**Kick-off: automatic doner grill for large stacks**

Our central-kitchen customers cut 400 kg doner stacks by hand, two people to a shift, on ladders beside an open grill. They want an automatic doner grill machine that turns, roasts and slices such a stack unattended. It comes with a mould to form the stack and a trolley to move it. We expect to sell 25 sets a year.

**Work**
- Stack: 400 kg, 700 mm across, 1,150 mm high, delivered deep-frozen.
- Slice thickness adjustable from 1 to 9 mm.
- No more than 10 kg of meat left on the skewer.
- One full-height cut, with return, within 15 s.
- Roasting must keep pace as the stack shrinks.

**Site**
- Floor space 1,350 mm wide and 1,550 mm deep, connections included but trolley excluded. Ceiling 2,600 mm.
- The loaded trolley passes 900 mm doors.
- The kitchen's own hoist sets the stack on the machine.
- Slices fall into the kitchen's own 600 x 400 mm pan, on the floor in front.
- Supply: single-phase 230 V, 50 Hz, from a 16 A IEC 60309 connector, with 1.5 kW for the machine; gas at 20 mbar through G3/4, up to 32 kW.

**Environment and safety**
- Hot fat, salt and daily washing. Parts that touch the meat come off for washing with ordinary hand tools.
- Fat and scraps under the machine must be caught and drained.
- One emergency stop ends all powered motion and shuts off the gas.
- Where moving parts close on fixed ones, leave 25 mm for fingers, to ISO 13854.

**Mass and money**
- Machine, mould and trolley together under 500 kg empty, for delivery by tail lift.
- Production cost of a set: EUR 22,000 or less. At this volume we cannot carry tooling that takes years to pay back.

Processes and suppliers are open. Please come back with a layout, the drive sizing and an honest list of what falls short.

---

**What the stack asks for**

The stack weighs 400 x 9.81 = 3.9 kN. The knife must reach from 350 mm radius almost to the skewer over the full height. I limit its push on the meat to 150 N. If the drag is as large as the push, the skewer needs 150 N x 0.35 m = 53 N m. Starting the stack (0.5 x 400 x 0.35² = 24.5 kg m²) to 7.5 rpm in one second adds 19 N m.

**Move the knife, not the meat**

Shifting 400 kg towards a fixed knife loads every guide with the stack, so the skewer stays put. A jointed robot arm could carry the knife, but one that covers this height and stands fat and heat would take too much of EUR 22,000. Two straight slides do the job: lift and infeed.

An infeed slide on the lift carriage would carry its 340 mm stroke and its motor up and down beside the burners. I put the infeed at the foot instead, under a cover, and slide the whole column. The price is a tall column on short guides. A beam on its head therefore runs in an acetal guide on the fixed post, which holds it sideways at both ends of the stroke.

**Heat that follows the cone**

A 16 A socket gives 3.7 kW, so the heat is gas: two banks of seven 2 kW ceramic burners, 28 kW in all. The banks form a V at 30 degrees. Fixed burners clear of a full stack would stand 433 mm from the skewer, far from a thin cone. The housing therefore travels 325 mm and closes to 152 mm. The meat plate is 240 mm across, which leaves 25 mm for fingers before the ceramic faces; closed to 130 mm, the sheet would stop 10 mm from the plate.

**Carrying the stack**

The plate presses on the meat with 3,924 N / 0.0446 m² = 88 kPa, which frozen meat must bear. Taken as a beam fanned out round the socket, the 6 mm plate sees about 140 MPa. The socket drops 84 mm over a 45 mm spindle, and a flared slot finds the 12 mm drive pin. Two 30210 tapered roller bearings carry the load. The skewer's top turns in a bronze bush that lifts 150 mm for loading. An M12 thread in the tip takes the hoist's eye.

A 200 W servo with a 100:1 gearbox and 4:1 spur gears gives 0.64 x 100 x 4 x 0.88 = 225 N m. The drive is set to 150, against 72 needed. Tooth force is 150 / 0.09 = 1.7 kN on 20 mm wide, induction-hardened C45 teeth.

**Infeed**

Column and arm weigh about 75 kg. At 1 m/s² that is 75 N, plus 150 N of push. A 200 W servo on a 5 mm lead gives 0.64 x 2π / 0.005 x 0.9 = 720 N, rated at 700. With the knife at the top, 700 N acts 1.48 m above the rails. Blocks 98 mm apart on two rails then carry 700 x 1.48 / 0.098 / 2 = 5.3 kN each. The knife also stands 550 mm to one side, which adds up to 700 x 0.55 / 0.098 / 2 = 2 kN sideways. I take size 25 guides.

**Lift**

To leave time for ramps in the 15 s cycle, I take 300 mm/s. A 5 mm lead would turn at 3,600 rpm, and a 20 mm screw of this length may turn at about 1,200. A 20 mm lead needs 900. It does not lock itself, so the motor has a brake. A 400 W servo through a 2:1 belt gives 680 N, against about 150 N of weight and 150 N of drag.

**Arm and knife**

The arm is 50 x 30 x 2 mm stainless tube. The blade stands 528 mm from its root. The infeed's 700 N gives 370 N m on a section modulus of 2,960 mm³, or 125 MPa; the lift's 680 N gives 90 MPa. Both drives can peak at about three times that, so the controller holds their torque to these rated values. In a jam both can act at once, with 215 MPa at a corner of the tube, about the yield of 304; the two limits must therefore be set lower.

A 180 W motor drives the 120 mm blade directly at 4,000 rpm, 25 m/s at the rim. A belt would only add something to wash. A follower rides on the meat under the blade and steers the infeed. Post and spine each lean a few millimetres under 150 N, and the slice does not change with them. A thumb screw shifts the head against the follower to set thickness.

**Burner slide**

The housing rides on four ball bushings and two 25 mm shafts under the deck. A Tr20 x 4 screw locks itself. A 100 W gearmotor gives 0.32 x 20 x 0.95 x 2π / 0.004 x 0.35 = 3.3 kN, set to 2 kN, far more than rolling friction and hose need. At 10 mm/s the full stroke takes 33 s.

**What 25 sets a year does to the shapes**

No piece gets its own tooling. Frame, post and arms are sawn tube; covers, deck and cabinet are laser-cut and folded, mostly with an inside radius of one thickness; round pieces are turned. Most washed pieces are 304 stainless, and the blade is hardened 420. Saddle, rail bars and lift carriage sit behind covers and are 6061 aluminium, which saves mass. Guides, screws, motors, burners and taps are bought.

**Cables, gas and stop**

Leads drop from the cabinet into the slide. One loop follows the column, and a second inside it follows the arm. A hose follows the burners. The stop circuit drops the contactor, applies the lift brake and shuts the gas valve. Gas returns only after 90 s, when the thermocouples have closed the taps.

**Assembly and service**

The order is frame, spindle, burner slide, infeed, column, deck, skewer, burner housing, knife, cabinet and console. The column is built on a bench and lowered over the slide cover. The skewer's gearmotor drops out from below, and the drip tray pulls out under a loaded skewer.

**Check against the brief**

- Stack of 400 kg: met for the plate, 140 MPa against about 210 for 304, and only if the stack goes on deep-frozen. Whether the meat then bears 88 kPa until it is cut away has to be tested.
- Slices: met, about 0.5 to 10 mm.
- Slices into the pan: to be tested on a thick cone. Missed once the cone's radius is under 105 mm, as the cut then lies over the deck. A lift-off chute on the deck's front edge must lead these slices into the pan; its slope has to be tested, and also whether the slices slide off the stump of 135 mm radius at the foot, which stands 30 mm further out than the deck.
- Meat left: missed, about 16 kg by estimate. Below 850 mm the knife must stay outside the plate, so a stump of 135 mm radius remains there. Arm and follower run below the blade's edge and cannot enter the stump, so a cone of meat stays above it too. A hollow steel core on the plate, its shape still to be worked out, must replace at least 6 kg of it, about 1 kg of which is due to the finger gap under the arm. By estimate that only just reaches 10 kg, so what stays on a first skewer must be weighed.
- Cycle: 2 x 1,250 / 300 + 2 x 340 / 200 = 12 s. Ramps at 1 m/s² add 2 x 0.3 + 2 x 0.2 = 1 s, so the motion meets the 15 s with about 13. Cutting at full speed is to be tested.
- Roasting: to be tested. The ceramic faces begin 32 mm above the meat plate and end 58 mm below the stack's top. Infeed and burner strokes must also total at least 135 mm during a cut, so that the arm clears the wings; a thin cone is therefore roasted from further away. The stump at the foot, 135 mm in radius, stands only 11 mm from the ceramic faces of closed burners, and may char unless they stop sooner.
- Width: met, 1,217 mm. Height: met, 2,350 mm with the holder raised. The skewer's tip must rise to 2,037 mm to clear the spindle, and to about 2,180 mm if the stack comes in from the front over the lowered knife. That leaves 420 mm for eye, hook and hoist, and the stack must sink again before its top meets the top arm, whose underside is at 2,070 mm. Both are to be tested.
- Depth: about 1,400 mm over the gas hose with burners forward. The hose's bulge with burners back, and the room for the mains plug, are to be tested.
- Doors: met, trolley and mould about 800 mm.
- Electricity: not shown. The motors' rated outputs total 1,080 W, which leaves 420 W of the 1.5 kW for losses, drives and controls; the input has to be added up from the suppliers' data. Gas: met, 28 kW.
- Washing: met for what touches the meat. Follower, guard, blade, motor cover and skewer come off. For motors and covers, protection classes against hot fat, salt and wash water have still to be fixed, and the covers tested.
- Fat: caught over the deck; missed in front of it. The deck is drawn level, so its posts must be stepped to give it a fall to the drain, and its collar and slot rims cut lower where it rises, to stay clear of umbrella and burner housing. The deck's two slots begin 317 mm beside and 165 mm behind the skewer, so (317² + 165²)^0.5 = 357 mm from it and 7 mm outside a full stack's rim. For this the burners' fins are only 80 mm long and stand at the rear of their bridge; fins of 100 mm in its middle would bring the slots 5 mm under the rim. A full stack overhangs the deck's front by 245 mm, over a width of 670 mm, so some fat drips past the kitchen's 600 mm pan. Drained gutters must hang from the deck beside the pan; their reach, fall and drain have to be worked out together with the chute, which shares the deck's front edge.
- Emergency stop: provided; the blade's stopping time is to be tested.
- Finger gaps: 28 mm behind the console, and 25 mm at the deck slots, over the meat plate, at the foot of the column's slot, behind the column's head, and at the burner housing, both before the meat plate and above the rims of the deck slots. These gaps set sizes: the knife arm parks 26 mm above the plate, as its sensor shield hangs 1 mm lower; the column's slot runs on 25 mm below the tongue; the guide's bracket stands 25 mm behind the head, which takes 21 mm more of strip and beam; and the burner housing stands on fins 64 mm tall. Merely kept from touching, these parts would leave 4 to 10 mm. Missed at three other places: the column passes 10 mm beside the deck's left edge and 6 mm above the front cross rail, and the burner housing's floor passes 21 mm beside the post. To leave 25 mm, the deck's edge must move 15 mm in, the cross rail 19 mm down, with a packing strip under the bed plate, and the floor must end 4 mm sooner. Missed also at the meat plate's rim, which the follower's tip passes by 110 + 25 - 6 - 120 = 9 mm; backing off further would thicken the stump, so this gap must be worked out with the core.
- Mass: met by estimate, 430 kg.
- Cost: not costed; quotes have to be totalled against the EUR 22,000 before release. Straight slides, bought guides and tool-free processes serve it.

Two further trade-offs: all 14 burners are lit by hand, and two collision limits live only in the controller. So that nobody needs a match, each tap has a piezo igniter, with a lead to a spark electrode 4 mm off its burner's rim; that each spark lights its burner is to be tested. Position switches in the stop circuit must back up both limits, one of them sensing the distance between column and burner housing, as the arm's room at the wings depends on the total of two strokes. Where they sit and what trips them has to be worked out.

Open points, not yet in the model that follows and holding up its release: finger gaps at column, post and meat plate, core, gutters, chute, the deck's fall, position switches.

design.py (build123d, millimetres) builds the pieces and their assembly, and ends with product, the parts list, where each made piece names the folder of its shop programs. Part 1 of 6:

FILE: design.py
"""Doner grilling and slicing robot for 400 kg of meat, with its mould and trolley."""

from functools import cache
from math import acos, asin, atan2, cos, degrees, hypot, pi, radians, sin, tan

from build123d import *


SHEET = 1.5  # covers and housings
STOUT = 2  # column shell, mould shells
PITCH = {3: 0.5, 4: 0.7, 5: 0.8, 6: 1, 8: 1.25, 10: 1.5, 12: 1.75, 16: 2}  # ISO 261 coarse threads
CLEAR = {3: 3.4, 4: 4.5, 5: 5.5, 6: 6.6, 8: 9, 10: 11}  # ISO 273 clearance holes
PILOT = 3.4  # for ST4.2 sheet screws
CORNER_GAP = 0.2  # between flanges that are welded together
SENSOR_D, SENSOR_GAP, PASSING_GAP = 12, 5, 3  # inductive switches, M12 x 1, that trip at 8; head-on and sideways
NUT_BAR_W, NUT_BAR_T = 16, 8  # tapped bars behind thin tube walls
CLINCH_HOLE, GASKET, GASKET_FREE = {4: 5.4, 6: 8.7}, 1, 1.2
BUFFER_H = 28
DOWEL_FIT = 0.03  # dowel holes are reamed this much under size
DOWEL_SLOT, DOWEL_SLOT_DEPTH = (7, 5 + DOWEL_FIT), 9  # one dowel of a pair stands in a slot along their line, which takes up the scatter of their distance
LEAD_IN, WASHER_T = 0.5, 1.6  # chamfer on seats and pilots; ISO 7089 washers
KEYS = {10: (3, 3, 1.8), 14: (5, 5, 3), 20: (6, 6, 3.5)}  # DIN 6885 by shaft: width, height, depth in the shaft
FINGER_ROOM = 25  # ISO 13854

# Leg frame
FRAME_X, FRAME_FRONT, FRAME_REAR, FRAME_TOP = 423, -392, 375, 480
TUBE, TUBE_DEEP, WALL = 40, 60, 3
SKID_Z, LOW_RAIL_Z = 30, 100
UPRIGHT_Y = (20, FRAME_REAR - TUBE / 2)
BED_FRONT, BED_REAR, BED_T = -55, 682, 10
SKID_END = {-1: FRAME_REAR, 1: BED_REAR}  # the right skid runs on under the deck
FOOT_Y = {side: (FRAME_FRONT + 24, end - 25) for side, end in SKID_END.items()}
BED_TOP = FRAME_TOP + BED_T
DECK_X, DECK_Y, DECK_TOP, DECK_SKIRT = (-285, 593.5), (-60, 690), 568, 103
SPLASH_Z = (520, 625)
DECK_POSTS = [(-148, 0), (448, 0), (-40, 668), (340, 668)]
RIM_H, RIM_T, RIM_X, RIM_Y = 12, 3, -206, (DECK_Y[0] + 10, DECK_Y[1] - 10)  # with the splash wall they make a pan of the deck
SLOT_RIM_H, DRAIN_AT, DRAIN_D = 30, (520, 40), 40  # the fat runs off into a bucket beside the frame
TRAY_X, TRAY_Y, TRAY_H, TRAY_SLOT = 275, (-88, 315), 22, 66  # about the skewer

# Skewer and its drive
SKEWER_X, SKEWER_Y = 150, 45
MODULE, GEAR_TEETH, PINION_TEETH, GEAR_FACE, BACKLASH = 2.5, 72, 18, 20, 0.15
GEAR_CENTRES = MODULE * (GEAR_TEETH + PINION_TEETH) / 2
GEAR_Z, GEAR_HUB, PINION_HUB = 505, 15, 20
ROOT_RADIUS = 0.3 * MODULE
TOOTH_SKIN, GRIND_STOCK = 0.8, 0.15  # the teeth are induction-hardened this deep; the bores are ground afterwards, by so much a side
MOTOR_PLATE_T, MOTOR_WELL, MOTOR_PLATE_BOLTS, MOTOR_DOWELS = 8, 82, (30, 44), 48  # the gearmotor drops out from below, to grease the gears
TAPER_BORE, TAPER_D, TAPER_T = 50, 90, 21.75  # bearing 30210, ISO 355
HOUSING_D, HOUSING_FLANGE, HOUSING_H, HOUSING_DROP, HOUSING_SUNK = 110, 150, 12, 90, 8
HOUSING_SEATS, HOUSING_BOLTS, HOUSING_CAP_BOLTS = (-18, -50), 65, 50  # below the bed's top; bolt radii
SPINDLE_D, SPINDLE_Z, DRIVE_PIN_Z, UMBRELLA_Z = 45, (405, 740), 678, 598
GEAR_GUARD_X, GEAR_GUARD_Y, GEAR_GUARD_BOLTS = (52, 298), (-52, 142), [(70, 125), (280, 125)]
SOCKET_D, SOCKET_DEPTH, SOCKET_PLAY, SOCKET_LEAD = 70, 84, 0.2, 16
# The stack goes on deep-frozen and thaws only at its skin: 88 kPa on the plate, 4 kPa of shear above its rim.
MEAT_Z, MEAT_PLATE_D, MEAT_PLATE_T = 758, 240, 6  # the largest plate that the burners close up to
ROD, ROD_TOP, JOURNAL_D, JOURNAL_L = 25, 1900, 20, 50

# Post, top arm and holder
POST, POST_X, POST_TOP = 60, -240, 2120
POST_Y, POST_FOOT = FRAME_REAR + POST / 2, FRAME_TOP - TUBE
TOP_ARM, TOP_ARM_END, STIFFENER, STIFFENER_END, WING_SCREW_X = 50, 100, 20, 10, 45
TOP_ARM_Z = POST_TOP - TOP_ARM / 2
HOLDER_W, HOLDER_H, HOLDER_Z, HOLDER_TONGUE, CLAMP_Z = 45, 60, 2057, 110, 2093
QUILL_D, QUILL_Z, HOLDER_LIFT, HOLDER_TOP = 30, 1902, 150, 2200
FUNNEL_L, TOP_BUSH_L = 6, 40

# Infeed
SLIDE_X, INFEED = -400, 340
CONSOLE_GAP = 20  # the console stands off the slide, so that the arm stays 28 behind it, a finger's room to ISO 13854
COVER_W, COVER_Y, COVER_Z, COVER_LOW = 180, (FRAME_FRONT - 6 - CONSOLE_GAP, 540), (505, 608), 468
COVER_SCREW_Z = (528, 579)
END_T, END_W, END_TOP, PAD_T, PAD_BOLTS = 12, COVER_W - 2 * SHEET, 604, 6, 70
SADDLE_Y, SADDLE_Z, SADDLE_T = (-18, 168), FRAME_TOP + PAD_T, 15
SADDLE_TOP = SADDLE_Z + SADDLE_T
END_Y = (SADDLE_Y[0] - INFEED - BUFFER_H, SADDLE_Y[1] + BUFFER_H)  # inner faces of the end plates
INFEED_RAIL_X, INFEED_BLOCK_Y, INFEED_NUT_Y = 58, (26, 124), 75
BAR_W, BAR_H, BAR_BOLTS = 30, 50, 12.5
NUT_BLOCK_W, NUT_BLOCK_L, NUT_BLOCK_H, NUT_AXIS, NUT_BLOCK_BOLTS = 52, 40, 58, 36, (19, 10)
INFEED_SCREW_Z, STOP_Z, SWITCH_X, SWITCH_Z, DUCT_Z = SADDLE_TOP + NUT_AXIS, 497, 40, 496, 587
SPACER_L, SPACER_AT, INFEED_PLATE_T = 64, (38, 28), 8
COUPLING_L, COUPLING_SCREWS, INFEED_COUPLING_AT = 35, (8, 27), 23
COVER_INLETS = [(-55, 510), (-55, 470), (-15, 490)]

# Bought guides, screws and motors
RAIL_PITCH = 60
RAIL = {20: dict(w=20, h=17.5, screw=5, bore=9.5, sunk=8.5, block=(44, 77.5), height=30, holes=(32, 36), thread=6, length=1480),  # ISO 12090 series, size 20
        25: dict(w=23, h=22, screw=6, bore=11, sunk=9, block=(48, 84), height=40, holes=(35, 35), thread=8, length=580)}  # size 25
FIXED = dict(pilot=36, reach=17, flange=10, side=44, circle=44)  # FK12 support
FLOATING = dict(pilot=34, reach=8, flange=7, side=42, circle=42)  # FF12 support
SLEEVE_L, FOOT_SUPPORT_H, FOOT_SUPPORT_SEAT = 29, 25, 32.5
BK12, BF12 = dict(length=25, bolts=[(x, y) for x in (-23, 23) for y in (-6.5, 6.5)]), dict(length=20, bolts=[(-23, 0), (23, 0)])
SMALL_NUT = dict(body=28, length=42, flange=48, flats=40, circle=38, screw=5)  # DIN 69051
LARGE_NUT = dict(body=36, length=55, flange=58, flats=44, circle=47, screw=6)
SERVO, SERVO_PILOT, SERVO_CIRCLE, SERVO_SHAFT = 60, 50, 70, 14  # 60 mm servo face
SMALL_GEARBOX_CIRCLE, SMALL_GEARBOX_PILOT, LARGE_GEARBOX_PILOT = 36, 25, 60

# Column and lift
COLUMN_W, COLUMN_D, COLUMN_Z, COLUMN_R = 210, 138, (SADDLE_Z, 2160), 6
LIFT = (-100, 1150)  # from the parked height: the blade's edge runs from 2 below the stack's foot to 98 above its top
PLATE_CLEAR = 110  # the infeed backs off so far before the lift goes below its parked height: the head then passes outside the meat plate
INSIDE = COLUMN_W / 2 - STOUT
SLOT_W, SLOT_Z, ARCH_Z = 24, (659, 2092), 612
SHELL_SCREW_Y, SHELL_SCREW_Z = (34, 101), (SADDLE_Z + SADDLE_T / 2, 594, 625)
BACK_Y, BACK_TOP, BACK_SCREW_Y = 152, 1780, 128
BACK_SCREW_Z = [695 + 122 * k for k in range(9)]
BACK_INLETS, BACK_INLET_Z = (-54, 50, 84, -84), 672  # lift motor, knife motor, sensors, earth
CHEEK_T, CHEEK_Y, CHEEK_BOLT_Y, CHEEK_DOWEL_Y = 10, (8, 132), (22, 116), 69
FOOT_Z, FOOT_T, HEAD_T = 644, 10, 15
FOOT_TOP, HEAD_Z = FOOT_Z + FOOT_T, COLUMN_Z[1] - HEAD_T
FRONT_SCREW_Z = (FOOT_Z + FOOT_T / 2, HEAD_Z + HEAD_T / 2)
SPINE_W, SPINE_H, SPINE_T, SPINE_Y = 150, 50, 6, 72
RIB_T, RIB_Z, RIB_BOLTS, RIB_SCREW_X = 10, 1790, [(x, y) for x in (-22, 22) for y in (92, 116)], 30
LIFT_RAIL_X, LIFT_RAIL_Z, LIFT_SCREW_Y, LIFT_STOP = 47, 660, 44, (60, 24)
BELT_PITCH, PULLEY_TEETH, PULLEY_Z, PULLEY_H = 5, (20, 40), 613, 14  # HTD 5M, 300 long
PULLEY_FLANGE_T = 1.5  # the screw's pulley has a lower flange only, and takes the belt from above
MOTOR_KEY_ANGLE = 180  # the small pulley's set screw bears on the shaft opposite the key, and ends below the grooves
LIFT_MOTOR_Y, LIFT_PLATE_T, LIFT_PLATE_BOLTS = LIFT_SCREW_Y + 73.3, 6, (42, 20)
NUT_PLATE_T, NUT_PLATE_BOLTS, LEAD_CLAMP_X = 15, (42, 27), 54
CARRIAGE_W, CARRIAGE_H, CARRIAGE_Y, CARRIAGE_BLOCKS = 140, 170, (17, SPINE_Y - RAIL[20]["height"]), 45
CARRIAGE_Z = FOOT_TOP + BUFFER_H + NUT_PLATE_T - LIFT[0]
HANGER_Y, HANGER_Z, HANGER_LEADS = 105, 1395, ((86, 7), (94, 4))  # where the arm's cables are clamped
CHANNEL_W, CHANNEL_Y = 38, 25
BEAM_W, BEAM_H, BEAM_L = 70, 60, 556
STRIP_W, STRIP_H, STRIP_X, STRIP_Y = 20, 15, 47, (145, 551)
STRIP_SCREW_Y = [210 + 64 * k for k in range(6)]
GUIDE_Y, GUIDE_L, GUIDE_W, GUIDE_H, GUIDE_DEPTH, GUIDE_PLATE_T, GUIDE_SHIFT = 184, 36, 56, 26, 22, 8, 6  # a finger's room behind the column's head

# Arm and knife
TONGUE_T, TONGUE_TOP, ROOT_T, ROOT_BACK = 20, 854, 12, -4  # the arm ends in a root plate, which is screwed to the tongue's side
ARM_W, ARM_H, ARM_X, ARM_Y, ARM_Z = 30, 50, (SLIDE_X + TONGUE_T / 2 + ROOT_T, 203), -35, 809  # parked a finger's room above the meat plate
ROOT_BOLTS, ROOT_DOWELS = [(-41, 819), (-13, 819), (-13, 844)], [(-27, 826), (-10, 789)]  # y, z; 700 N at the blade pulls on an M8 with 5 kN
FLANGE_W, FLANGE_T, FLANGE_Z = 120, 10, (812, 896)  # spreads the tongue's load over the carriage
FLANGE_BOLTS = [(x, CARRIAGE_Z + z) for x in (-47, 47) for z in (40, 85)]
DUCT_W, DUCT_DEPTH, DUCT_LEVEL = 16, 14, 802  # the open way of the arm's cables in the tongue's side
ARM_LEAD_Y, ARM_LEAD_Z = 12, (DUCT_LEVEL + 3, DUCT_LEVEL - 5)  # motor lead and sensor lead, in front of the carriage
GUSSET_L, GUSSET_W, GUSSET_T = 60, 16, 4
BLADE_D, BLADE_T, BLADE_BEVEL, KNIFE_TILT, KNIFE_Z, EDGE_RADIUS = 120, 2, 15, 20, 906, 25
KNIFE_Y = SKEWER_Y - EDGE_RADIUS - BLADE_D / 2 * sin(radians(KNIFE_TILT))
GUARD_D, GUARD_L, GUARD_ARC, GUARD_T, GUARD_SCREW_ANGLE = 130, 65, 220, 8, 100
KNIFE_FLANGE, KNIFE_BOLTS, KNIFE_BEARINGS, KNIFE_SET_SCREW = (-70, -62), (23.57, 23.57), (-25, -44), -54  # along the knife's axis; bolts to NEMA 23
KNIFE_PILOT, KNIFE_PILOT_HOLE, KNIFE_MOTOR_THREAD = 38.1, 38.5, 10  # NEMA 23
ARBOR_D, ARBOR_NECK, KNIFE_BORE, KNIFE_BEARING_W = 15, 18, 32, 9  # bearings 6002 with C3 clearance, in seats M6
ARBOR_LOCK_D, ARBOR_LOCK_S, ARBOR_LOCK_ANGLE = 5, -30, 215  # a pin through housing and arbor holds the blade while its screw is undone
KNIFE_SLIDE_T, KNIFE_SLIDE_W, KNIFE_SLIDE_BEND = 6, 76, 9
KNIFE_SLIDE_V, KNOB_S = (-43, 43), -92
KNIFE_COVER_W, KNIFE_COVER_S = 96, (-185, -71)
SEAT_W, SEAT_T, SEAT_S, FORK_T = 92, 6, (-176, -80), 6
SLICE = (-3.8, 6.4)  # along the tilted axis: slices of 0.5 to 10 mm, drawn at 4
SLICE_NUT_S, SLICE_NUT_L, SLICE_NUT_NECK, SLICE_NUT_BOLTS, SLICE_SCREW_V = -130, 40, 30, 10, -58
# The follower trails from its pivot like a ski. Sprung out, its tip stands 6 ahead of the edge; the meat presses it back by up to 17, and the infeed holds it at 15 degrees of its swing.
FOLLOWER_PIVOT, FOLLOWER_FACE, FOLLOWER_SPAN, FOLLOWER_T, FOLLOWER_LEAN, FOLLOWER_SWING = (-6, 799), 12, (-7, 44), 2, 29, 25
FOLLOWER_PIN_R, FOLLOWER_PIN_ANGLE = 16, 110
SHIELD_L, SHIELD_H, SHIELD_BACK = 55, 32, 14
ARM_OUTLETS = ((SKEWER_X + 31, 795), (SKEWER_X - 85, FOLLOWER_PIVOT[1]))  # motor lead in front, sensor lead behind

# Burner slide
BURNER_TRAVEL, BURNER_SHAFT_X, BURNER_SHAFT_D, BURNER_SHAFT_Z = 325, FRAME_X - SKEWER_X, 25, BED_TOP + 35
BUSHING_Y, BUSHING_L, BUSHING_H, BUSHING_BOLTS, RING_T = (125, 288), 67, 26, (27, 25), 5  # SC25UU, before and behind the housing's centre of mass
SHAFT_SUPPORT_T, SHAFT_SUPPORT_BOLTS = 24, 28  # SK25
RING_Y = (BUSHING_Y[0] - BUSHING_L / 2 - RING_T, BUSHING_Y[1] + BUSHING_L / 2 + BURNER_TRAVEL)
SHAFT_SUPPORT_Y = (RING_Y[0] - SHAFT_SUPPORT_T / 2, RING_Y[1] + RING_T + SHAFT_SUPPORT_T / 2)
BRIDGE_Y, BRIDGE_Z, BRIDGE_T = (185, 323), BURNER_SHAFT_Z + BUSHING_H, 8
BRIDGE_EAR_X, BRIDGE_EAR_Y = BURNER_SHAFT_X - 40, BUSHING_Y[0] - 35  # inner and front edges
FIN_X, FIN_Y, FIN_L, FIN_T, FIN_BOLTS = 325, 275, 80, 12, 28  # so far back that the deck's slots begin outside a full stack's rim
BURNER_SCREW_Z, BURNER_NUT_Y, BURNER_FIXED_Y, BURNER_FLOATING_Y = BED_TOP + FOOT_SUPPORT_H, 227, 145.5, 600
BRACKET, BRACKET_T, BRACKET_W, BRACKET_Y, BRACKET_BOLTS = 50, 6, 80, 74, (29, 34)
BURNER_SWITCHES = [(SKEWER_X - BURNER_SHAFT_X + 32, y) for y in (BUSHING_Y[0] - 25, 630)]

# Burner housing, about the point where its two banks meet
APEX_Y, BANK_ANGLE, HOUSE_W, HOUSE_REAR, HOUSE_Z, HOUSE_TOP, HOUSE_FLOOR_T, HOUSE_TOP_T = 220, 30, 250, 110, 629, 1897, 6, 5
HOUSE_H, CORNER_Y = HOUSE_TOP - HOUSE_TOP_T - HOUSE_Z, -HOUSE_W * tan(radians(BANK_ANGLE))
BURNER_U, BURNER_W, BURNER_H, BURNER_SCREWS, PROBE_RAIL_U, PROBE_U, PROBE_RISE, SPARK_RISE = 120, 132, 126, (72, 68), 207, 224, 32, 50
BURNER_Z = [220 + 156 * k for k in range(7)]
PROBE_RAIL_Z, HOOD_U, HOOD_LEAF = (140, 1240), (35, 205), 62
MANIFOLD, MANIFOLD_X, MANIFOLD_Y, MANIFOLD_TOP, TAP_BOSS = 25, 155, (30, 82), HOUSE_TOP - HOUSE_Z, 10
MANIFOLD_PLAY, FLUE_AT = 0.6, (-48, 60)  # the top plate steadies the manifolds beside its flue slots, and lets them grow
HOUSE_SCREW_X, HOUSE_SCREW_Z = 237, [60 + 285 * k for k in range(5)]
WING_X, WING_Y, WING_Z, WING_STRIP, WING_LEAF, WING_CREASE, WING_ROD = 258, 61, 822, 60, 145, 15, 12
WING_SLOTS, WING_OPEN, WING_SHUT, LEFT_WING_ANGLE = 7, 10, -170, -14
HINGE_BLOCK, HINGE_BLOCK_H, HINGE_LUG_T, HINGE_LUG_BOLTS = 30, 90, 5, [(-22, 38), (-22, 60)]
WING_STOP_W, WING_STOP_T, LEFT_WING_SHORT = 18, 8, 45  # the left wing stops so many degrees sooner, clear of post and cabinet
WING_GROWTH = 4  # a wing hangs from its lug, and when hot grows down through its bush
GAS_VALVE_Y, GAS_VALVE_Z, GAS_VALVE_BOLTS = 262, 450, 34

# Cabinet, about its lower corner at the back
CABINET_AT, CABINET_W, CABINET_H, CABINET_D, CABINET_LIP, DOOR_D = (-278, 235, 762), 455, 840, 304, 22, 16
DOOR_GAP, SEAL_T, HINGE_LEAF_T, HINGE_BOLTS = 2, 3, 3, [(28, -10), (28, -30)]
DOOR_X, DOOR_HINGE_X = -CABINET_D - DOOR_GAP - DOOR_D, -CABINET_D - DOOR_GAP / 2
LOCK_Y, LOCK_Z, ISOLATOR_AT, DOOR_HINGE_Z, DOOR_SWING, ISOLATOR_SWING = 57, (167, 678), (-239, 363), (130, 710), 120, 90
CABINET_BOLT_Y, CABINET_BOLT_Z, CABINET_BAR_T, PANEL_GAP = (45, 410), (63, 778), 8, 13.5
PANEL_STUD_Z = (90, 750)  # the panel has studs of its own
PANEL_X = -SHEET - PANEL_GAP - STOUT
DRIVE_Y, DRIVE_Z, DRIVE_BOLTS, KNIFE_DRIVE_Y = (95, 160, 225, 290), 640, 80, 355
DIN_Z, DIN_L, DIN_BOLTS = (420, 130), 340, 160
DIN_Y = dict(breaker=105, contactor=160, relay=210, supply=290, timer=355)
BOARD, BOARD_BOLTS, BOARD_PROPS, BOARD_Z, STANDOFF = (160, 100), (75, 45), 32, 270, 10
PLUG_ROW, DRIVE_PLUGS, FIELD_PLUGS = 42, (55, 26, -1, -28, -55), (-56, -28, 15, 55)  # sockets on the board
FAN_AT, FAN_BOLTS, EARTH_AT, INLET_AT, INLET_BOLTS = (-150, 150), 52.5, (355, 200), (-225, 363), 26
VENTS, FLOOR_EARTH, DOOR_EARTH = [FAN_AT, (FAN_AT[0], CABINET_H - FAN_AT[1])], (-200, 400), (400, 200)
GLANDS = [*[(SLIDE_X + x - CABINET_AT[0], y - CABINET_AT[1]) for x, y in COVER_INLETS],
          *[(SLIDE_X + x - CABINET_AT[0], 60) for x in BACK_INLETS], (-60, 345), (-60, 385), (-100, 385)]
GLAND_WAYS = (1, 3, 2, 1, 1, 3, 1, 1, 1, 2)  # the cables in each gland
GLAND_SEALS = {1: (8.2, [0]), 2: (5.2, [-3, 3]), 3: (4.2, [-4.5, 0, 4.5])}  # a hole for each cable: its size and places

# Console, about the foot of its back
CONSOLE_AT, CONSOLE_W, CONSOLE_D, CONSOLE_SCREWS = (SLIDE_X, END_Y[0] - END_T - CONSOLE_GAP, 487), 212, 148, [(-47, 43), (-122, 43)]
LID_AT, LID_L, LID_D, LID_ANGLE = (-170, 307), 220, 28, 51
SCREEN, SCREEN_V, DISPLAY, BUTTON_V, BUTTON_X = (178, 140), 135, (148, 88), 34, (-50, 28, 74)
CONSOLE_BOLTS = [(x, z) for x in (-32, 32) for z in (512, 587)]

# Mould and trolley
MOULD_AT, MOULD_D, MOULD_H, TIERS, SEAM_ANGLE = (-1400, 496), 700, 1150, 3, 276
TIER, SHELL_R = MOULD_H / TIERS, MOULD_D / 2 + STOUT
HOOP_W, HOOP_T, BELT_Z, RIBS, SEAM_T, CLAMP_RIBS, CLAMP_R = 18, 4, 215, 6, 5, (2, 6), 398
RIB_ANGLES = [180 * (k + 1) / (RIBS + 1) for k in range(RIBS)]
SEAM_BOLT_Z, SEAM_BOLT_R, SEAM_PIN_Y, SEAM_GUIDE_Z, MOULD_HINGE_Z = (50, 190, 330), 384, -50, (120, 260), (90, 300)
PERFORATION, PERFORATION_ROWS, PERFORATIONS_A_BAY = 3, (30, 70, 110, 150, 190, 240, 280, 320, 355), 3
PIN_D, PIN_L, NOTCH = 10, 32, 12.4
BASE_PINS, BASE_PIN_R = 3, (MOULD_D - PIN_D) / 2 - 0.5  # they centre the lowest tier on the base
TROLLEY, TROLLEY_TOP, TROLLEY_POST_R = 725, 150, 170
BASE_D, BASE_T, BASE_TOP, CASTOR_PLATE, CASTOR_PLATE_T, CASTOR_BOLTS, CASTOR_INSET = 770, 6, 248, 80, 8, 30, 30

UP, DOWN, RIGHT, LEFT, REAR, FRONT = (0, 0, 1), (0, 0, -1), (1, 0, 0), (-1, 0, 0), (0, 1, 0), (0, -1, 0)
SIDES = (-1, 1)
CUT = Mode.SUBTRACT


# ---------------------------------------------------------------- features and sketches

def facing(x, y, z, way=UP, across=None):
    """A place whose z axis points that way."""
    return Plane((x, y, z), x_dir=across or (REAR if way[0] else RIGHT), z_dir=way).location


def both(half):
    return -half, half


def corners(x, y):
    return [(i * x, j * y) for i in SIDES for j in SIDES]


def polar(radius, angle):
    return radius * cos(radians(angle)), radius * sin(radians(angle))


def bolt_square(circle):
    """Four holes on the diagonals of a bolt circle."""
    return [polar(circle / 2, 45 + 90 * k) for k in range(4)]


def bolt_ring(radius, count):
    return [polar(radius, 360 * (k + 0.5) / count) for k in range(count)]


def rail_holes(size):
    length = RAIL[size]["length"]
    count = int((length - 40) // RAIL_PITCH) + 1
    return [(length - (count - 1) * RAIL_PITCH) / 2 + k * RAIL_PITCH for k in range(count)]


class Block(BasePartObject):
    """A box between two sizes on each axis."""

    def __init__(self, x, y, z, mode=Mode.ADD):
        x, y, z = sorted(x), sorted(y), sorted(z)
        super().__init__(Solid.make_box(x[1] - x[0], y[1] - y[0], z[1] - z[0], Plane((x[0], y[0], z[0]))), mode=mode)


class Round(BasePartObject):
    """A cylinder on the z axis between two heights."""

    def __init__(self, d, start, end, mode=Mode.ADD):
        super().__init__(Solid.make_cylinder(d / 2, abs(end - start), Plane((0, 0, min(start, end)))), mode=mode)


class BlindHole(BasePartObject):
    """A drilled hole with its point; if tapped, the thread has this depth and the core runs three pitches on."""

    def __init__(self, d, depth, tapped=False):
        core, floor = (round(d - PITCH[d], 1), depth + 3 * PITCH[d]) if tapped else (d, depth)
        outline = [(0, 0), (d / 2, 0), (d / 2, -depth), *([(core / 2, -depth), (core / 2, -floor)] if tapped else []), (0, -floor - core / 2 / tan(radians(59)))]
        super().__init__(Solid.revolve(Face(Wire.make_polygon([(r, 0, z) for r, z in outline])), 360, Axis.Z), mode=CUT)


def half_section(outline):
    """The section of a turned piece from its (diameter, z) corners."""
    with BuildSketch(Plane.XZ) as section:
        Polygon(*[(d / 2, z) for d, z in outline], align=None)
    return section.sketch


class Seat(BasePartObject):
    """A bored seat with its lead-in."""

    def __init__(self, d, depth):
        outline = [(0, 0), (d / 2 + LEAD_IN, 0), (d / 2, -LEAD_IN), (d / 2, -depth), (0, -depth)]
        super().__init__(Solid.revolve(Face(Wire.make_polygon([(r, 0, z) for r, z in outline])), 360, Axis.Z), mode=CUT)


def pilot(d, length):
    """A spigot below z = 0 with its lead-in."""
    revolve(half_section([(0, 0), (d, 0), (d, LEAD_IN - length), (d - 2 * LEAD_IN, -length), (0, -length)]), Axis.Z)


def tube_radius(wall):
    return wall + 1 if wall > 2 else wall


def box_section(w, h, wall):
    with BuildSketch() as section:
        RectangleRounded(w, h, tube_radius(wall))
        if wall > 2:
            RectangleRounded(w - 2 * wall, h - 2 * wall, 1, mode=CUT)
        else:
            Rectangle(w - 2 * wall, h - 2 * wall, mode=CUT)
    return section.sketch


def ring_section(d, bore):
    with BuildSketch() as section:
        Circle(d / 2)
        Circle(bore / 2, mode=CUT)
    return section.sketch


def folded(line, t, plane=Plane.XY, radius=None):
    """The section of bent sheet along the corners of its middle line; the inside radius is one thickness, more from 3 mm."""
    middle = (radius or (t if t < 3 else t + 1)) + t / 2
    points = [Vector(*p) for p in line]
    ways = [(b - a).normalized() for a, b in zip(points, points[1:])]
    edges, ends = [], []
    for side in SIDES:
        aside = [Vector(-w.Y, w.X) * (side * t / 2) for w in ways]
        start = here = points[0] + aside[0]
        for k, corner in enumerate(points[1:-1]):
            setback = middle * tan(acos(ways[k].dot(ways[k + 1])) / 2)
            first, last = corner - ways[k] * setback + aside[k], corner + ways[k + 1] * setback + aside[k + 1]
            edges += [Edge.make_line(here, first), Edge.make_tangent_arc(first, ways[k], last)]
            here = last
        edges.append(Edge.make_line(here, points[-1] + aside[-1]))
        ends.append((start, points[-1] + aside[-1]))
    face = Face(Wire(edges + [Edge.make_line(a, b) for a, b in zip(*ends)]))
    return plane * (face if face.normal_at().Z > 0 else -face)


def pan(x, y, t, left=0, right=0, front=0, rear=0, floor=0, way=1, shut=False):
    """Adds a sheet with folded-up edges of these heights; x and y are outside sizes, way -1 folds them down.
    In a shut pan the edges meet, and its corners and their reliefs are TIG-welded tight."""
    def middle(span, first, last):
        a, b, level = span[0] + t / 2, span[1] - t / 2, floor + way * t / 2
        return ([(a, floor + way * first), (a, level)] if first else [(span[0], level)]) + ([(b, level), (b, floor + way * last)] if last else [(span[1], level)])

    def flat(span, first, last):
        return span[0] + 2 * t * bool(first), span[1] - 2 * t * bool(last)

    (x0, x1), (y0, y1) = flat(x, left, right), flat(y, front, rear)
    extrude(folded(middle(x, left, right), t, Plane.XZ.offset(-y1)), y1 - y0)
    if front or rear:
        extrude(folded(middle(y, front, rear), t, Plane.YZ.offset(x0)), x1 - x0)
    if shut:  # the weld metal in the corners is not drawn
        wide, deep = [(a + t + CORNER_GAP, b - t - CORNER_GAP) for a, b in (x, y)]
        for along_x, along_y, height in (((x[0], x[0] + t), deep, left), ((x[1] - t, x[1]), deep, right), (wide, (y[0], y[0] + t), front), (wide, (y[1] - t, y[1]), rear)):
            Block(along_x, along_y, (floor + way * 2 * t, floor + way * height))


def gear_section(teeth):
    """An involute spur gear, 20 degrees, with a tooth on +x."""
    pitch = MODULE * teeth / 2
    base, tip, root = pitch * cos(radians(20)), pitch + MODULE, pitch - 1.25 * MODULE
    involute = lambda r: tan(acos(base / r)) - acos(base / r)
    half = lambda r: degrees((pi * MODULE / 2 - BACKLASH) / 2 / pitch + involute(pitch) - involute(max(r, base)))
    radii = [max(root, base) + (tip - max(root, base)) * k / 5 for k in range(6)]
    with BuildSketch() as section:
        with BuildLine():
            for a in [360 * k / teeth for k in range(teeth)]:
                for side in SIDES:
                    Spline(*[polar(r, a + side * half(r)) for r in radii])
                    if root < base:
                        Line(polar(root, a + side * half(root)), polar(base, a + side * half(base)))
                RadiusArc(polar(tip, a - half(tip)), polar(tip, a + half(tip)), -tip)
                RadiusArc(polar(root, a + half(root)), polar(root, a + 360 / teeth - half(root)), -root)
        make_face()
        fillet(section.vertices().filter_by(lambda v: hypot(v.X, v.Y) < root + 0.01), ROOT_RADIUS)
    return section.sketch


def tube(w, h, wall, length):
    with BuildPart() as p:
        extrude(box_section(w, h, wall), length)
    return p.part


def pipe(d, wall, length):
    with BuildPart() as p:
        extrude(ring_section(d, d - 2 * wall), length)
    return p.part


def tube_cap(w, h, wall):
    with BuildPart() as p:
        with BuildSketch():
            RectangleRounded(w, h, tube_radius(wall))
        extrude(amount=wall)
    return p.part


# ---------------------------------------------------------------- leg frame, deck and top arm

def skid(side):
    extrude(box_section(TUBE, TUBE_DEEP, WALL), SKID_END[side] - FRAME_FRONT)
    with Locations(*[facing(0, TUBE_DEEP / 2, y - FRAME_FRONT, REAR) for y in FOOT_Y[side]]):
        Hole(25 / 2, WALL + 1)


def make_left_skid():
    with BuildPart() as p:
        skid(-1)
    return p.part


def make_right_skid():
    with BuildPart() as p:
        skid(1)
    return p.part


VALVE_BOLT_Y = [GAS_VALVE_Y + y for y in both(GAS_VALVE_BOLTS)]
VALVE_BAR_Y = (VALVE_BOLT_Y[0] - 12, FRAME_REAR - 2)


def make_slide_rail():
    with BuildPart() as p:
        extrude(box_section(TUBE, TUBE_DEEP, WALL), FRAME_REAR - FRAME_FRONT)
        with Locations(*[facing(-TUBE / 2, 0, y - FRAME_FRONT, LEFT) for y in VALVE_BOLT_Y]):
            Hole(CLEAR[6] / 2, WALL + 1)
    return p.part


def make_nut_bar(span, screws):
    """Slides into a tube, and is tacked at its mouth"""
    with BuildPart() as p:
        Block(both(NUT_BAR_W / 2), both(NUT_BAR_T / 2), (0, span[1] - span[0]))
        with Locations(*[facing(0, 0, y - span[0], REAR) for y in screws]):
            Hole(6 / 2)
    return p.part


def make_valve_nut_bar():
    return make_nut_bar(VALVE_BAR_Y, VALVE_BOLT_Y)


def make_deck_rail():
    return tube(TUBE, TUBE_DEEP, WALL, BED_REAR - BED_FRONT)


def make_upright():
    return tube(TUBE, TUBE, WALL, FRAME_TOP - SKID_Z - 2 * TUBE_DEEP)


def make_cross_rail():
    return tube(TUBE, TUBE, WALL, 2 * FRAME_X - TUBE)


def make_bearer():
    return tube(TUBE, TUBE, WALL, BED_REAR - FRAME_REAR)


def make_rail_cap():
    return tube_cap(TUBE, TUBE_DEEP, WALL)


def make_bearer_cap():
    return tube_cap(TUBE, TUBE, WALL)


FOOT_BOSS = [(16, -4), (18, -5), (31, -5), (32, -4.5), (32, 0), (24.8, 0), (24.8, 19), (22.8, 20), (16, 20)]


def make_foot_boss():
    with BuildPart() as p:
        revolve(half_section(FOOT_BOSS), Axis.Z)
    return p.part


def make_slide_pad():
    with BuildPart() as p:
        with BuildSketch():
            RectangleRounded(END_W, 28, 3)
            with Locations(*[(s * PAD_BOLTS, 0) for s in SIDES]):
                Circle(CLEAR[6] / 2, mode=CUT)
        extrude(amount=PAD_T)
    return p.part


SHAFT_SUPPORTS = [(SKEWER_X + s * BURNER_SHAFT_X, y) for s in SIDES for y in SHAFT_SUPPORT_Y]
SHAFT_SUPPORT_HOLES = [(x + s * SHAFT_SUPPORT_BOLTS, y) for x, y in SHAFT_SUPPORTS for s in SIDES]
SCREW_SUPPORT_HOLES = [(x, at + y) for at, support in ((BURNER_FIXED_Y, BK12), (BURNER_FLOATING_Y, BF12)) for x, y in support["bolts"]]
BRACKET_HOLES = [(s * BRACKET_BOLTS[0], BRACKET_Y + BRACKET_BOLTS[1]) for s in SIDES]
HOUSING_HOLES = [(SKEWER_X + x, SKEWER_Y + y) for x, y in bolt_ring(HOUSING_BOLTS, 6)]
MOTOR_PLATE_HOLES, MOTOR_DOWEL_HOLES = corners(*MOTOR_PLATE_BOLTS), [(0, y) for y in both(MOTOR_DOWELS)]
BED_SLOT_AT, BED_SLOT_ANGLE = (SKEWER_X + GEAR_CENTRES, SKEWER_Y + MOTOR_DOWELS), 90


def make_bed_plate():
    """Carries the spindle and the burner slide"""
    left, right = SKEWER_X - BURNER_SHAFT_X - 42, SKEWER_X + BURNER_SHAFT_X + 42
    ear_x, ear_y = POST_X - POST / 2 - 12, (FRAME_REAR - TUBE, POST_Y + POST / 2 + 15)
    with BuildPart() as p:
        with BuildSketch() as plan:
            Polygon((left, BED_FRONT), (right, BED_FRONT), (right, BED_REAR), (left, BED_REAR), (left, ear_y[1]), (ear_x, ear_y[1]), (ear_x, ear_y[0]), (left, ear_y[0]), align=None)
            fillet(plan.vertices(), 6)
            with Locations((208, 395)):
                RectangleRounded(326, 490, 20, mode=CUT)
            with Locations((POST_X, POST_Y)):
                RectangleRounded(POST + 0.2, POST + 0.2, 4, mode=CUT)
            with Locations(BED_SLOT_AT):
                SlotOverall(*DOWEL_SLOT, rotation=BED_SLOT_ANGLE, mode=CUT)
        extrude(amount=BED_T)
        with Locations((SKEWER_X, SKEWER_Y)):
            Hole(HOUSING_D / 2)
        with Locations((SKEWER_X + GEAR_CENTRES, SKEWER_Y)):
            Hole(MOTOR_WELL / 2)
            with Locations(*MOTOR_PLATE_HOLES):
                Hole(8 / 2)
            with Locations(MOTOR_DOWEL_HOLES[0]):
                Hole(5 / 2)
        with Locations(*BRACKET_HOLES):
            Hole(CLEAR[6] / 2)
        with Locations(*HOUSING_HOLES):
            Hole(8 / 2)
        with Locations(*SHAFT_SUPPORT_HOLES, *SCREW_SUPPORT_HOLES, *GEAR_GUARD_BOLTS):
            Hole(6 / 2)
        with Locations(*BURNER_SWITCHES):
            Hole(SENSOR_D / 2)
    return p.part


def make_skewer_motor_plate():
    with BuildPart() as p:
        with BuildSketch():
            RectangleRounded(2 * MOTOR_PLATE_BOLTS[0] + 28, 2 * MOTOR_DOWELS + 18, 6)
        extrude(amount=MOTOR_PLATE_T)
        Hole(LARGE_GEARBOX_PILOT / 2)
        with Locations(*bolt_square(SERVO_CIRCLE)):
            Hole(CLEAR[6] / 2)
        with Locations(*MOTOR_PLATE_HOLES):
            Hole(CLEAR[8] / 2)
        with Locations(*MOTOR_DOWEL_HOLES):
            Hole((5 - DOWEL_FIT) / 2)
    return p.part


def make_deck_post():
    height = DECK_TOP - SHEET - BED_TOP
    with BuildPart() as p:
        Round(16, 0, height)
        with Locations((0, 0, height)):
            BlindHole(6, 12, tapped=True)
    return p.part


DECK_SLOT = (FIN_T + 4, FIN_L + BURNER_TRAVEL + 2 * FINGER_ROOM)
DECK_SLOTS = [(SKEWER_X + s * FIN_X, FIN_Y + BURNER_TRAVEL / 2) for s in SIDES]


def make_deck():
    with BuildPart() as p:
        pan(DECK_X, DECK_Y, SHEET, DECK_TOP - BED_TOP - 3, DECK_SKIRT, DECK_SKIRT, DECK_SKIRT, way=-1, shut=True)
        Block((DECK_X[0], POST_X + POST / 2 + 3), (POST_Y - POST / 2 - 3, POST_Y + POST / 2 + 3), (0, -DECK_SKIRT), CUT)
        with BuildSketch():
            with Locations(*DECK_SLOTS):
                RectangleRounded(*DECK_SLOT, SHEET)
            with Locations(DRAIN_AT):
                Circle(DRAIN_D / 2 - STOUT)
            with Locations((SKEWER_X, SKEWER_Y)):
                Circle(56 / 2)
            with Locations(*DECK_POSTS):
                Circle(CLEAR[6] / 2)
        extrude(amount=-SHEET, mode=CUT)
    return p.part


def make_deck_collar():
    return pipe(60, 2, UMBRELLA_Z - 2 - DECK_TOP)


def rim(length):
    Block(both(RIM_T / 2), (0, RIM_H), (0, length))


def make_deck_rim():
    with BuildPart() as p:
        rim(DECK_X[1] - RIM_X)
    return p.part


def make_deck_side_rim():
    with BuildPart() as p:
        rim(RIM_Y[1] - RIM_Y[0] - 2 * RIM_T)
    return p.part


def make_slot_rim():
    """Two of these wall in a fin's slot, higher than the deck's rim"""
    x, y = [(v + SHEET) / 2 for v in DECK_SLOT]
    with BuildPart() as p:
        extrude(folded([(-x, -y - SHEET / 2), (-x, y), (x - SHEET / 2, y)], SHEET), SLOT_RIM_H)
    return p.part


def make_drain_pipe():
    return pipe(DRAIN_D, STOUT, DECK_SKIRT - SHEET)


def make_splash_wall():
    top = SPLASH_Z[1] - SPLASH_Z[0] - SHEET / 2
    with BuildPart() as p:
        extrude(folded([(SHEET / 2, 0), (SHEET / 2, top), (-12, top)], SHEET, Plane.XZ), RIM_Y[0] - RIM_Y[1])
    return p.part


def make_drip_tray():
    """Keeps scraps off the deck and lets the fat run out at the rear; its slot lets it out to the front under a loaded skewer."""
    with BuildPart() as p:
        pan(both(TRAY_X), TRAY_Y, SHEET, TRAY_H, TRAY_H, TRAY_H)
        with BuildSketch():
            SlotCenterPoint((0, TRAY_Y[1]), (0, 0), TRAY_SLOT)
        extrude(amount=SHEET, mode=CUT)
    return p.part


def make_post():
    return tube(POST, POST, WALL, POST_TOP - POST_FOOT)


def make_post_cap():
    return tube_cap(POST, POST, WALL)


def mitred_arm(length):
    """Tube of the top arm; the mitre passes through the origin."""
    extrude(Pos(0, 0, -TOP_ARM) * box_section(TOP_ARM, TOP_ARM, 2), length + TOP_ARM)
    split(bisect_by=Plane((0, 0, 0), z_dir=(-1, 0, 1)))


def make_top_arm_rear():
    with BuildPart() as p:
        mitred_arm(POST_Y - POST / 2 - SKEWER_Y)
    return p.part


def make_top_arm():
    with BuildPart() as p:
        mitred_arm(TOP_ARM_END - POST_X)
        with Locations(facing(0, TOP_ARM / 2, WING_SCREW_X - POST_X, REAR)):
            Hole(13 / 2, 3)
    return p.part


def make_stiffener():
    with BuildPart() as p:
        Block(both(STIFFENER / 2), both(STIFFENER / 2), (0, STIFFENER_END - POST_X + TOP_ARM / 2))
    return p.part


def make_screw_boss():
    with BuildPart() as p:
        Round(25, 0, 16)
        Hole(12 / 2)
    return p.part


HOLDER_X = (TOP_ARM_END - SKEWER_X - HOLDER_TONGUE, 40)
HOLDER_STEP = HOLDER_H - HOLDER_W


def make_holder_block():
    with BuildPart() as p:
        Block(HOLDER_X, both(HOLDER_W / 2), (0, HOLDER_H))
        Block((HOLDER_X[0], HOLDER_X[0] + HOLDER_TONGUE), both(HOLDER_W), (0, HOLDER_STEP), CUT)
        Hole(QUILL_D / 2)
        with Locations(facing(HOLDER_X[1], 0, CLAMP_Z - HOLDER_Z, RIGHT)):
            Hole(10 / 2, HOLDER_X[1])
    return p.part


QUILL_L, QUILL_FOOT = HOLDER_Z + HOLDER_H - QUILL_Z, HOLDER_Z - HOLDER_LIFT - QUILL_Z
QUILL_SEAT, QUILL_BORE = FUNNEL_L + TOP_BUSH_L, JOURNAL_L + 2
QUILL = [(0, QUILL_BORE), (22, QUILL_BORE), (22, QUILL_SEAT), (24, QUILL_SEAT), (24, FUNNEL_L), (32, 0), (33, 0), (34, 0.5),
         (34, QUILL_FOOT), (QUILL_D - 0.1, QUILL_FOOT), (QUILL_D - 0.1, QUILL_L - 1), (QUILL_D - 2.1, QUILL_L), (0, QUILL_L)]


def make_quill():
    with BuildPart() as p:
        revolve(half_section(QUILL), Axis.Z)
        with Locations((0, 0, QUILL_L)):
            BlindHole(12, 22, tapped=True)
    return p.part


STEM_H = HOLDER_TOP - HOLDER_Z - HOLDER_H
STEM = [(0, -18), (9.5, -18), (12, -16.75), (12, -4), (9.4, -4), (9.4, 0), (37, 0), (38, 0.5), (38, 7), (36, 8), (18, 8), (18, STEM_H - 2), (14, STEM_H), (0, STEM_H)]


def make_quill_stem():
    with BuildPart() as p:
        revolve(half_section(STEM), Axis.Z)
    return p.part


TOP_BUSH = [(JOURNAL_D, 4), (JOURNAL_D + 3, 0), (24.07, 0), (24.07, TOP_BUSH_L - 1), (23.4, TOP_BUSH_L), (JOURNAL_D, TOP_BUSH_L)]


def make_top_bush():
    with BuildPart() as p:
        revolve(half_section(TOP_BUSH), Axis.Z)
    return p.part


GUIDE_BOLTS = GUIDE_W / 2 - 8


def make_guide_plate():
    """Its slots take up the lean of post and column: the block finds its place on the strip, and is then screwed fast."""
    with BuildPart() as p:
        Block((-GUIDE_W / 2 - GUIDE_SHIFT - 4, POST_X + TOP_ARM / 2 - SLIDE_X - STRIP_X - 5), both(GUIDE_L / 2 + 3), (0, GUIDE_PLATE_T))
        with BuildSketch():
            with Locations(*[(s * GUIDE_BOLTS, 0) for s in SIDES]):
                SlotCenterToCenter(2 * GUIDE_SHIFT, CLEAR[6])
        extrude(amount=GUIDE_PLATE_T, mode=CUT)
    return p.part


def make_guide_block():
    with BuildPart() as p:
        Block(both(GUIDE_W / 2), both(GUIDE_L / 2), (0, GUIDE_H))
        Block(both(STRIP_W / 2 + 0.2), both(GUIDE_L), (GUIDE_H - GUIDE_DEPTH, GUIDE_H), CUT)
        with Locations(*[facing(s * GUIDE_BOLTS, 0, 0, DOWN) for s in SIDES]):
            BlindHole(6, 18, tapped=True)
    return p.part


# ---------------------------------------------------------------- skewer and spindle

CONE_SEAT, CUP_SEAT = TAPER_BORE + 0.02, TAPER_D - 0.03  # m5 and N7
BEARING_Z = [BED_TOP + z for z in HOUSING_SEATS]
SPINDLE_SHOULDER, SPINDLE_NUT = BEARING_Z[0] + TAPER_T - SPINDLE_Z[0], BEARING_Z[1] - TAPER_T - SPINDLE_Z[0]
SPINDLE_L, SPINDLE_COLLAR = SPINDLE_Z[1] - SPINDLE_Z[0], GEAR_Z - SPINDLE_Z[0]
SPINDLE = [(0, 0), (47, 0), (TAPER_BORE, 1.5), (TAPER_BORE, 14), (47.6, 14), (47.6, 18), (CONE_SEAT, 18), (CONE_SEAT, SPINDLE_SHOULDER), (60, SPINDLE_SHOULDER),
           (60, SPINDLE_COLLAR - 2), (58.5, SPINDLE_COLLAR), (SPINDLE_D, SPINDLE_COLLAR), (SPINDLE_D, SPINDLE_L - 8), (SPINDLE_D - 9, SPINDLE_L), (0, SPINDLE_L)]
KEY_W, KEY_H, KEY_L, KEY_SUNK = 14, 9, 32, 5.5  # DIN 6885 A
KEY_AT = SPINDLE_COLLAR + KEY_L / 2 + 2


def make_spindle():
    with BuildPart() as p:
        revolve(half_section(SPINDLE), Axis.Z)
        with BuildSketch(Plane.YZ.offset(SPINDLE_D / 2 - KEY_SUNK)):
            with Locations((0, KEY_AT)):
                SlotOverall(KEY_L, KEY_W, rotation=90)
        extrude(amount=KEY_H, mode=CUT)
        with Locations(facing(0, 0, DRIVE_PIN_Z - SPINDLE_Z[0], RIGHT)):
            Hole((12 - DOWEL_FIT) / 2, SPINDLE_D)
    return p.part


SPINDLE_HOUSING = [(80, HOUSING_SEATS[1]), (CUP_SEAT, HOUSING_SEATS[1]), (CUP_SEAT, 1 - HOUSING_DROP), (TAPER_D + 1, -HOUSING_DROP), (HOUSING_D - 2.05, -HOUSING_DROP),
                   (HOUSING_D - 0.05, 1 - HOUSING_DROP), (HOUSING_D - 0.05, 0), (HOUSING_FLANGE - 2, 0), (HOUSING_FLANGE - 1, 0.5), (HOUSING_FLANGE - 1, HOUSING_H - 1), (HOUSING_FLANGE - 3, HOUSING_H),
                   (TAPER_D + 1, HOUSING_H), (CUP_SEAT, HOUSING_H - 1), (CUP_SEAT, HOUSING_SEATS[0]), (80, HOUSING_SEATS[0])]

def make_spindle_housing():
    with BuildPart() as p:
        revolve(half_section(SPINDLE_HOUSING), Axis.Z)
        with Locations(*[(x, y, HOUSING_H) for x, y in bolt_ring(HOUSING_BOLTS, 6)]):
            CounterBoreHole(CLEAR[8] / 2, 14 / 2, HOUSING_SUNK, HOUSING_H)
        with Locations(*[facing(x, y, -HOUSING_DROP, DOWN) for x, y in bolt_ring(HOUSING_CAP_BOLTS, 4)]):
            BlindHole(4, 9, tapped=True)
    return p.part


def make_spindle_cap():
    with BuildPart() as p:
        Round(HOUSING_D - 0.4, 0, 3)
        with Locations(*bolt_ring(HOUSING_CAP_BOLTS, 4)):
            Hole(CLEAR[4] / 2)
    return p.part


GEAR_KEYWAY, PINION_KEYWAY = SPINDLE_D / 2 + 3.8, 12.8  # DIN 6885


def make_gear():
    with BuildPart() as p:
        extrude(gear_section(GEAR_TEETH), GEAR_FACE)
        Round(75, GEAR_FACE, GEAR_FACE + GEAR_HUB)
        Hole(SPINDLE_D / 2)
        Block((0, GEAR_KEYWAY), both(KEY_W / 2), (0, GEAR_FACE + GEAR_HUB), CUT)
        with Locations(facing(75 / 2, 0, GEAR_FACE + GEAR_HUB / 2, RIGHT)):
            Hole(8 / 2, 15)
    return p.part


def make_pinion():
    with BuildPart() as p:
        extrude(gear_section(PINION_TEETH), GEAR_FACE)
        Round(36, -PINION_HUB, 0)
        with Locations(facing(0, 0, -PINION_HUB, DOWN)):
            Seat(20, PINION_HUB + GEAR_FACE)
        Block((0, PINION_KEYWAY), both(3), (-PINION_HUB, GEAR_FACE), CUT)
        with Locations(facing(36 / 2, 0, -PINION_HUB / 2, RIGHT)):
            Hole(5 / 2, 10)
    return p.part


def make_gear_guard():
    with BuildPart() as p:
        pan(GEAR_GUARD_X, GEAR_GUARD_Y, SHEET, *[SPACER_L + SHEET - 0.5] * 4, way=-1)
        with Locations((SKEWER_X, SKEWER_Y)):
            Hole(SPINDLE_D / 2 + 2)
        with Locations(*GEAR_GUARD_BOLTS):
            Hole(CLEAR[6] / 2)
    return p.part


UMBRELLA = [(SPINDLE_D + 0.1, 0.5), (SPINDLE_D + 1.1, 0), (98, 0), (99, 0.5), (99, 4), (66, 12), (66, 26), (64, 27), (SPINDLE_D + 0.1, 27)]
UMBRELLA_SCREW_Z = 19


def make_umbrella():
    """Sheds fat over the deck's collar"""
    with BuildPart() as p:
        revolve(half_section(UMBRELLA), Axis.Z)
        with Locations(facing(33, 0, UMBRELLA_SCREW_Z, RIGHT)):
            Hole(6 / 2, 15)
    return p.part


SOCKET_Z = SPINDLE_Z[1] - SOCKET_DEPTH
SOCKET_H, SOCKET_SLOT, SOCKET_SLOT_W = MEAT_Z - MEAT_PLATE_T - SOCKET_Z, DRIVE_PIN_Z + 8 - SOCKET_Z, 12.4
SOCKET = [(0, SOCKET_DEPTH), (SPINDLE_D + SOCKET_PLAY, SOCKET_DEPTH), (SPINDLE_D + SOCKET_PLAY, 3), (SPINDLE_D + 5, 0), (SOCKET_D - 3, 0), (SOCKET_D - 1, 1), (SOCKET_D - 1, SOCKET_H), (0, SOCKET_H)]


def make_skewer_socket():
    """The slot's flared mouth turns the socket onto the drive pin; even across the pin, the spindle guides it over 45."""
    flank = SOCKET_SLOT_W / 2
    half = [(flank + SOCKET_LEAD, 0), (flank, SOCKET_LEAD), (flank, SOCKET_SLOT)]
    with BuildPart() as p:
        revolve(half_section(SOCKET), Axis.Z)
        with BuildSketch(Plane.YZ):
            Polygon(*half, *[(-y, z) for y, z in reversed(half)], align=None)
        extrude(amount=SOCKET_D, both=True, mode=CUT)
    return p.part


def make_meat_plate():
    with BuildPart() as p:
        with BuildSketch():
            Circle(MEAT_PLATE_D / 2)
            Rectangle(ROD + 0.4, ROD + 0.4, mode=CUT)
        extrude(amount=MEAT_PLATE_T)
    return p.part


ROD_L = ROD_TOP - MEAT_Z + MEAT_PLATE_T


def make_skewer_rod():
    with BuildPart() as p:
        Block(both(ROD / 2), both(ROD / 2), (0, ROD_L))
        with Locations((0, 0, ROD_L)):
            BlindHole(14, 22)
    return p.part


SKEWER_TIP = [(0, -20), (12.9, -20), (13.9, -19.5), (13.9, 0), (JOURNAL_D - 0.2, 0), (JOURNAL_D - 0.2, JOURNAL_L - 5), (15, JOURNAL_L), (0, JOURNAL_L)]
EYE_THREAD = 22


def make_skewer_tip():
    """Takes a grade 8 lifting eye M12 (700 kg): with the holder block drawn out, a hoist sets the stack from its trolley onto the spindle"""
    with BuildPart() as p:
        revolve(half_section(SKEWER_TIP), Axis.Z)
        with Locations((0, 0, JOURNAL_L)):
            BlindHole(12, EYE_THREAD, tapped=True)
    return p.part


# ---------------------------------------------------------------- infeed

BAR_Z = SADDLE_TOP + RAIL[25]["height"] + BAR_H / 2
BAR_HOLES = [(x, BAR_Z + z) for x, z in corners(INFEED_RAIL_X, BAR_BOLTS)]


def end_plate(support, switch_x):
    """The plate's outer face lies on y = 0; heights count from the floor less the pad's top."""
    at = lambda x, z: facing(x, 0, z - SADDLE_Z, FRONT)
    Block(both(END_W / 2), (0, END_T), (0, END_TOP - SADDLE_Z))
    with Locations(at(0, INFEED_SCREW_Z) if support is FIXED else facing(0, END_T, INFEED_SCREW_Z - SADDLE_Z, REAR)):
        Seat(support["pilot"], END_T)
        with Locations(*bolt_square(support["circle"])):
            Hole(4 / 2)
    with Locations(*[at(x, z) for x, z in BAR_HOLES]):
        CounterSinkHole(CLEAR[8] / 2, 18 / 2, counter_sink_angle=90)
    with Locations(at(0, DUCT_Z)):
        Hole(20 / 2)
    with Locations(at(0, STOP_Z)):
        Hole(6 / 2)
    with Locations(at(switch_x, SWITCH_Z)):
        Hole(SENSOR_D / 2)
    with Locations(*[facing(s * PAD_BOLTS, END_T / 2, 0, DOWN) for s in SIDES]):
        BlindHole(6, 12, tapped=True)
    with Locations(*[facing(s * END_W / 2, END_T / 2, z - SADDLE_Z, (s, 0, 0)) for s in SIDES for z in COVER_SCREW_Z]):
        BlindHole(5, 10, tapped=True)
    return at


def make_front_end_plate():
    with BuildPart() as p:
        at = end_plate(FLOATING, SWITCH_X)
        with Locations(*[at(x, z) for x, z in CONSOLE_BOLTS]):
            Hole(6 / 2)
    return p.part


def make_rear_end_plate():
    with BuildPart() as p:
        at = end_plate(FIXED, -SWITCH_X)
        with Locations(*[at(x, INFEED_SCREW_Z + z) for x, z in corners(*SPACER_AT)]):
            Hole(6 / 2)
    return p.part


BAR_L = END_Y[1] - END_Y[0]
BAR_RAIL = (BAR_L - RAIL[25]["length"]) / 2


def make_rail_bar():
    with BuildPart() as p:
        Block(both(BAR_W / 2), both(BAR_H / 2), (0, BAR_L))
        with Locations(*[facing(0, BAR_H / 2, BAR_RAIL + z, REAR) for z in rail_holes(25)[1:-1]]):
            BlindHole(6, 14, tapped=True)
        with Locations(*[facing(0, s * BAR_BOLTS, z, way) for s in SIDES for z, way in ((0, DOWN), (BAR_L, UP))]):
            BlindHole(8, 20, tapped=True)
    return p.part


INFEED_BLOCKS = [(s * INFEED_RAIL_X, y) for s in SIDES for y in INFEED_BLOCK_Y]
INFEED_BLOCK_HOLES = [(x + i, y + j) for x, y in INFEED_BLOCKS for i, j in corners(*[v / 2 for v in RAIL[25]["holes"]])]
SADDLE_NUT_HOLES = [(x, INFEED_NUT_Y + y) for x, y in corners(*NUT_BLOCK_BOLTS)]
CHEEK_HOLES = [(s * (INSIDE - CHEEK_T / 2), y) for s in SIDES for y in CHEEK_BOLT_Y]
CHEEK_DOWELS = [(s * (INSIDE - CHEEK_T / 2), CHEEK_DOWEL_Y) for s in SIDES]
SADDLE_SUNK = 6.5


def make_saddle():
    with BuildPart() as p:
        Block(both(END_W / 2 - 2), SADDLE_Y, (0, SADDLE_T))
        Block(both(INSIDE), CHEEK_Y, (0, SADDLE_T))
        with Locations(*[facing(x, y, 0, DOWN) for x, y in INFEED_BLOCK_HOLES + SADDLE_NUT_HOLES]):
            CounterBoreHole(CLEAR[6] / 2, 11 / 2, SADDLE_SUNK)
        with Locations(*CHEEK_HOLES):
            Hole(CLEAR[6] / 2)
        with Locations(*CHEEK_DOWELS):
            Hole((6 - DOWEL_FIT) / 2)
        with Locations(*[facing(s * INSIDE, y, SADDLE_T / 2, (s, 0, 0)) for s in SIDES for y in SHELL_SCREW_Y]):
            BlindHole(5, 12, tapped=True)
    return p.part


def make_nut_block():
    """Holds the nut of the infeed screw, and that of the burner screw"""
    with BuildPart() as p:
        Block(both(NUT_BLOCK_W / 2), both(NUT_BLOCK_L / 2), (0, NUT_BLOCK_H))
        with Locations(facing(0, NUT_BLOCK_L / 2, NUT_AXIS, REAR)):
            Seat(SMALL_NUT["body"], NUT_BLOCK_L)
            with Locations(*bolt_square(SMALL_NUT["circle"])):
                BlindHole(5, 12, tapped=True)
        with Locations(*[facing(x, y, 0, DOWN) for x, y in corners(*NUT_BLOCK_BOLTS)]):
            BlindHole(6, 14, tapped=True)
    return p.part


def make_spacer():
    return pipe(12, 2.5, SPACER_L)


def make_cable_tube():
    """Carries the console's leads over the infeed screw; it sits on the lips of the end plates' grommets"""
    return pipe(25, SHEET, BAR_L - 0.6)
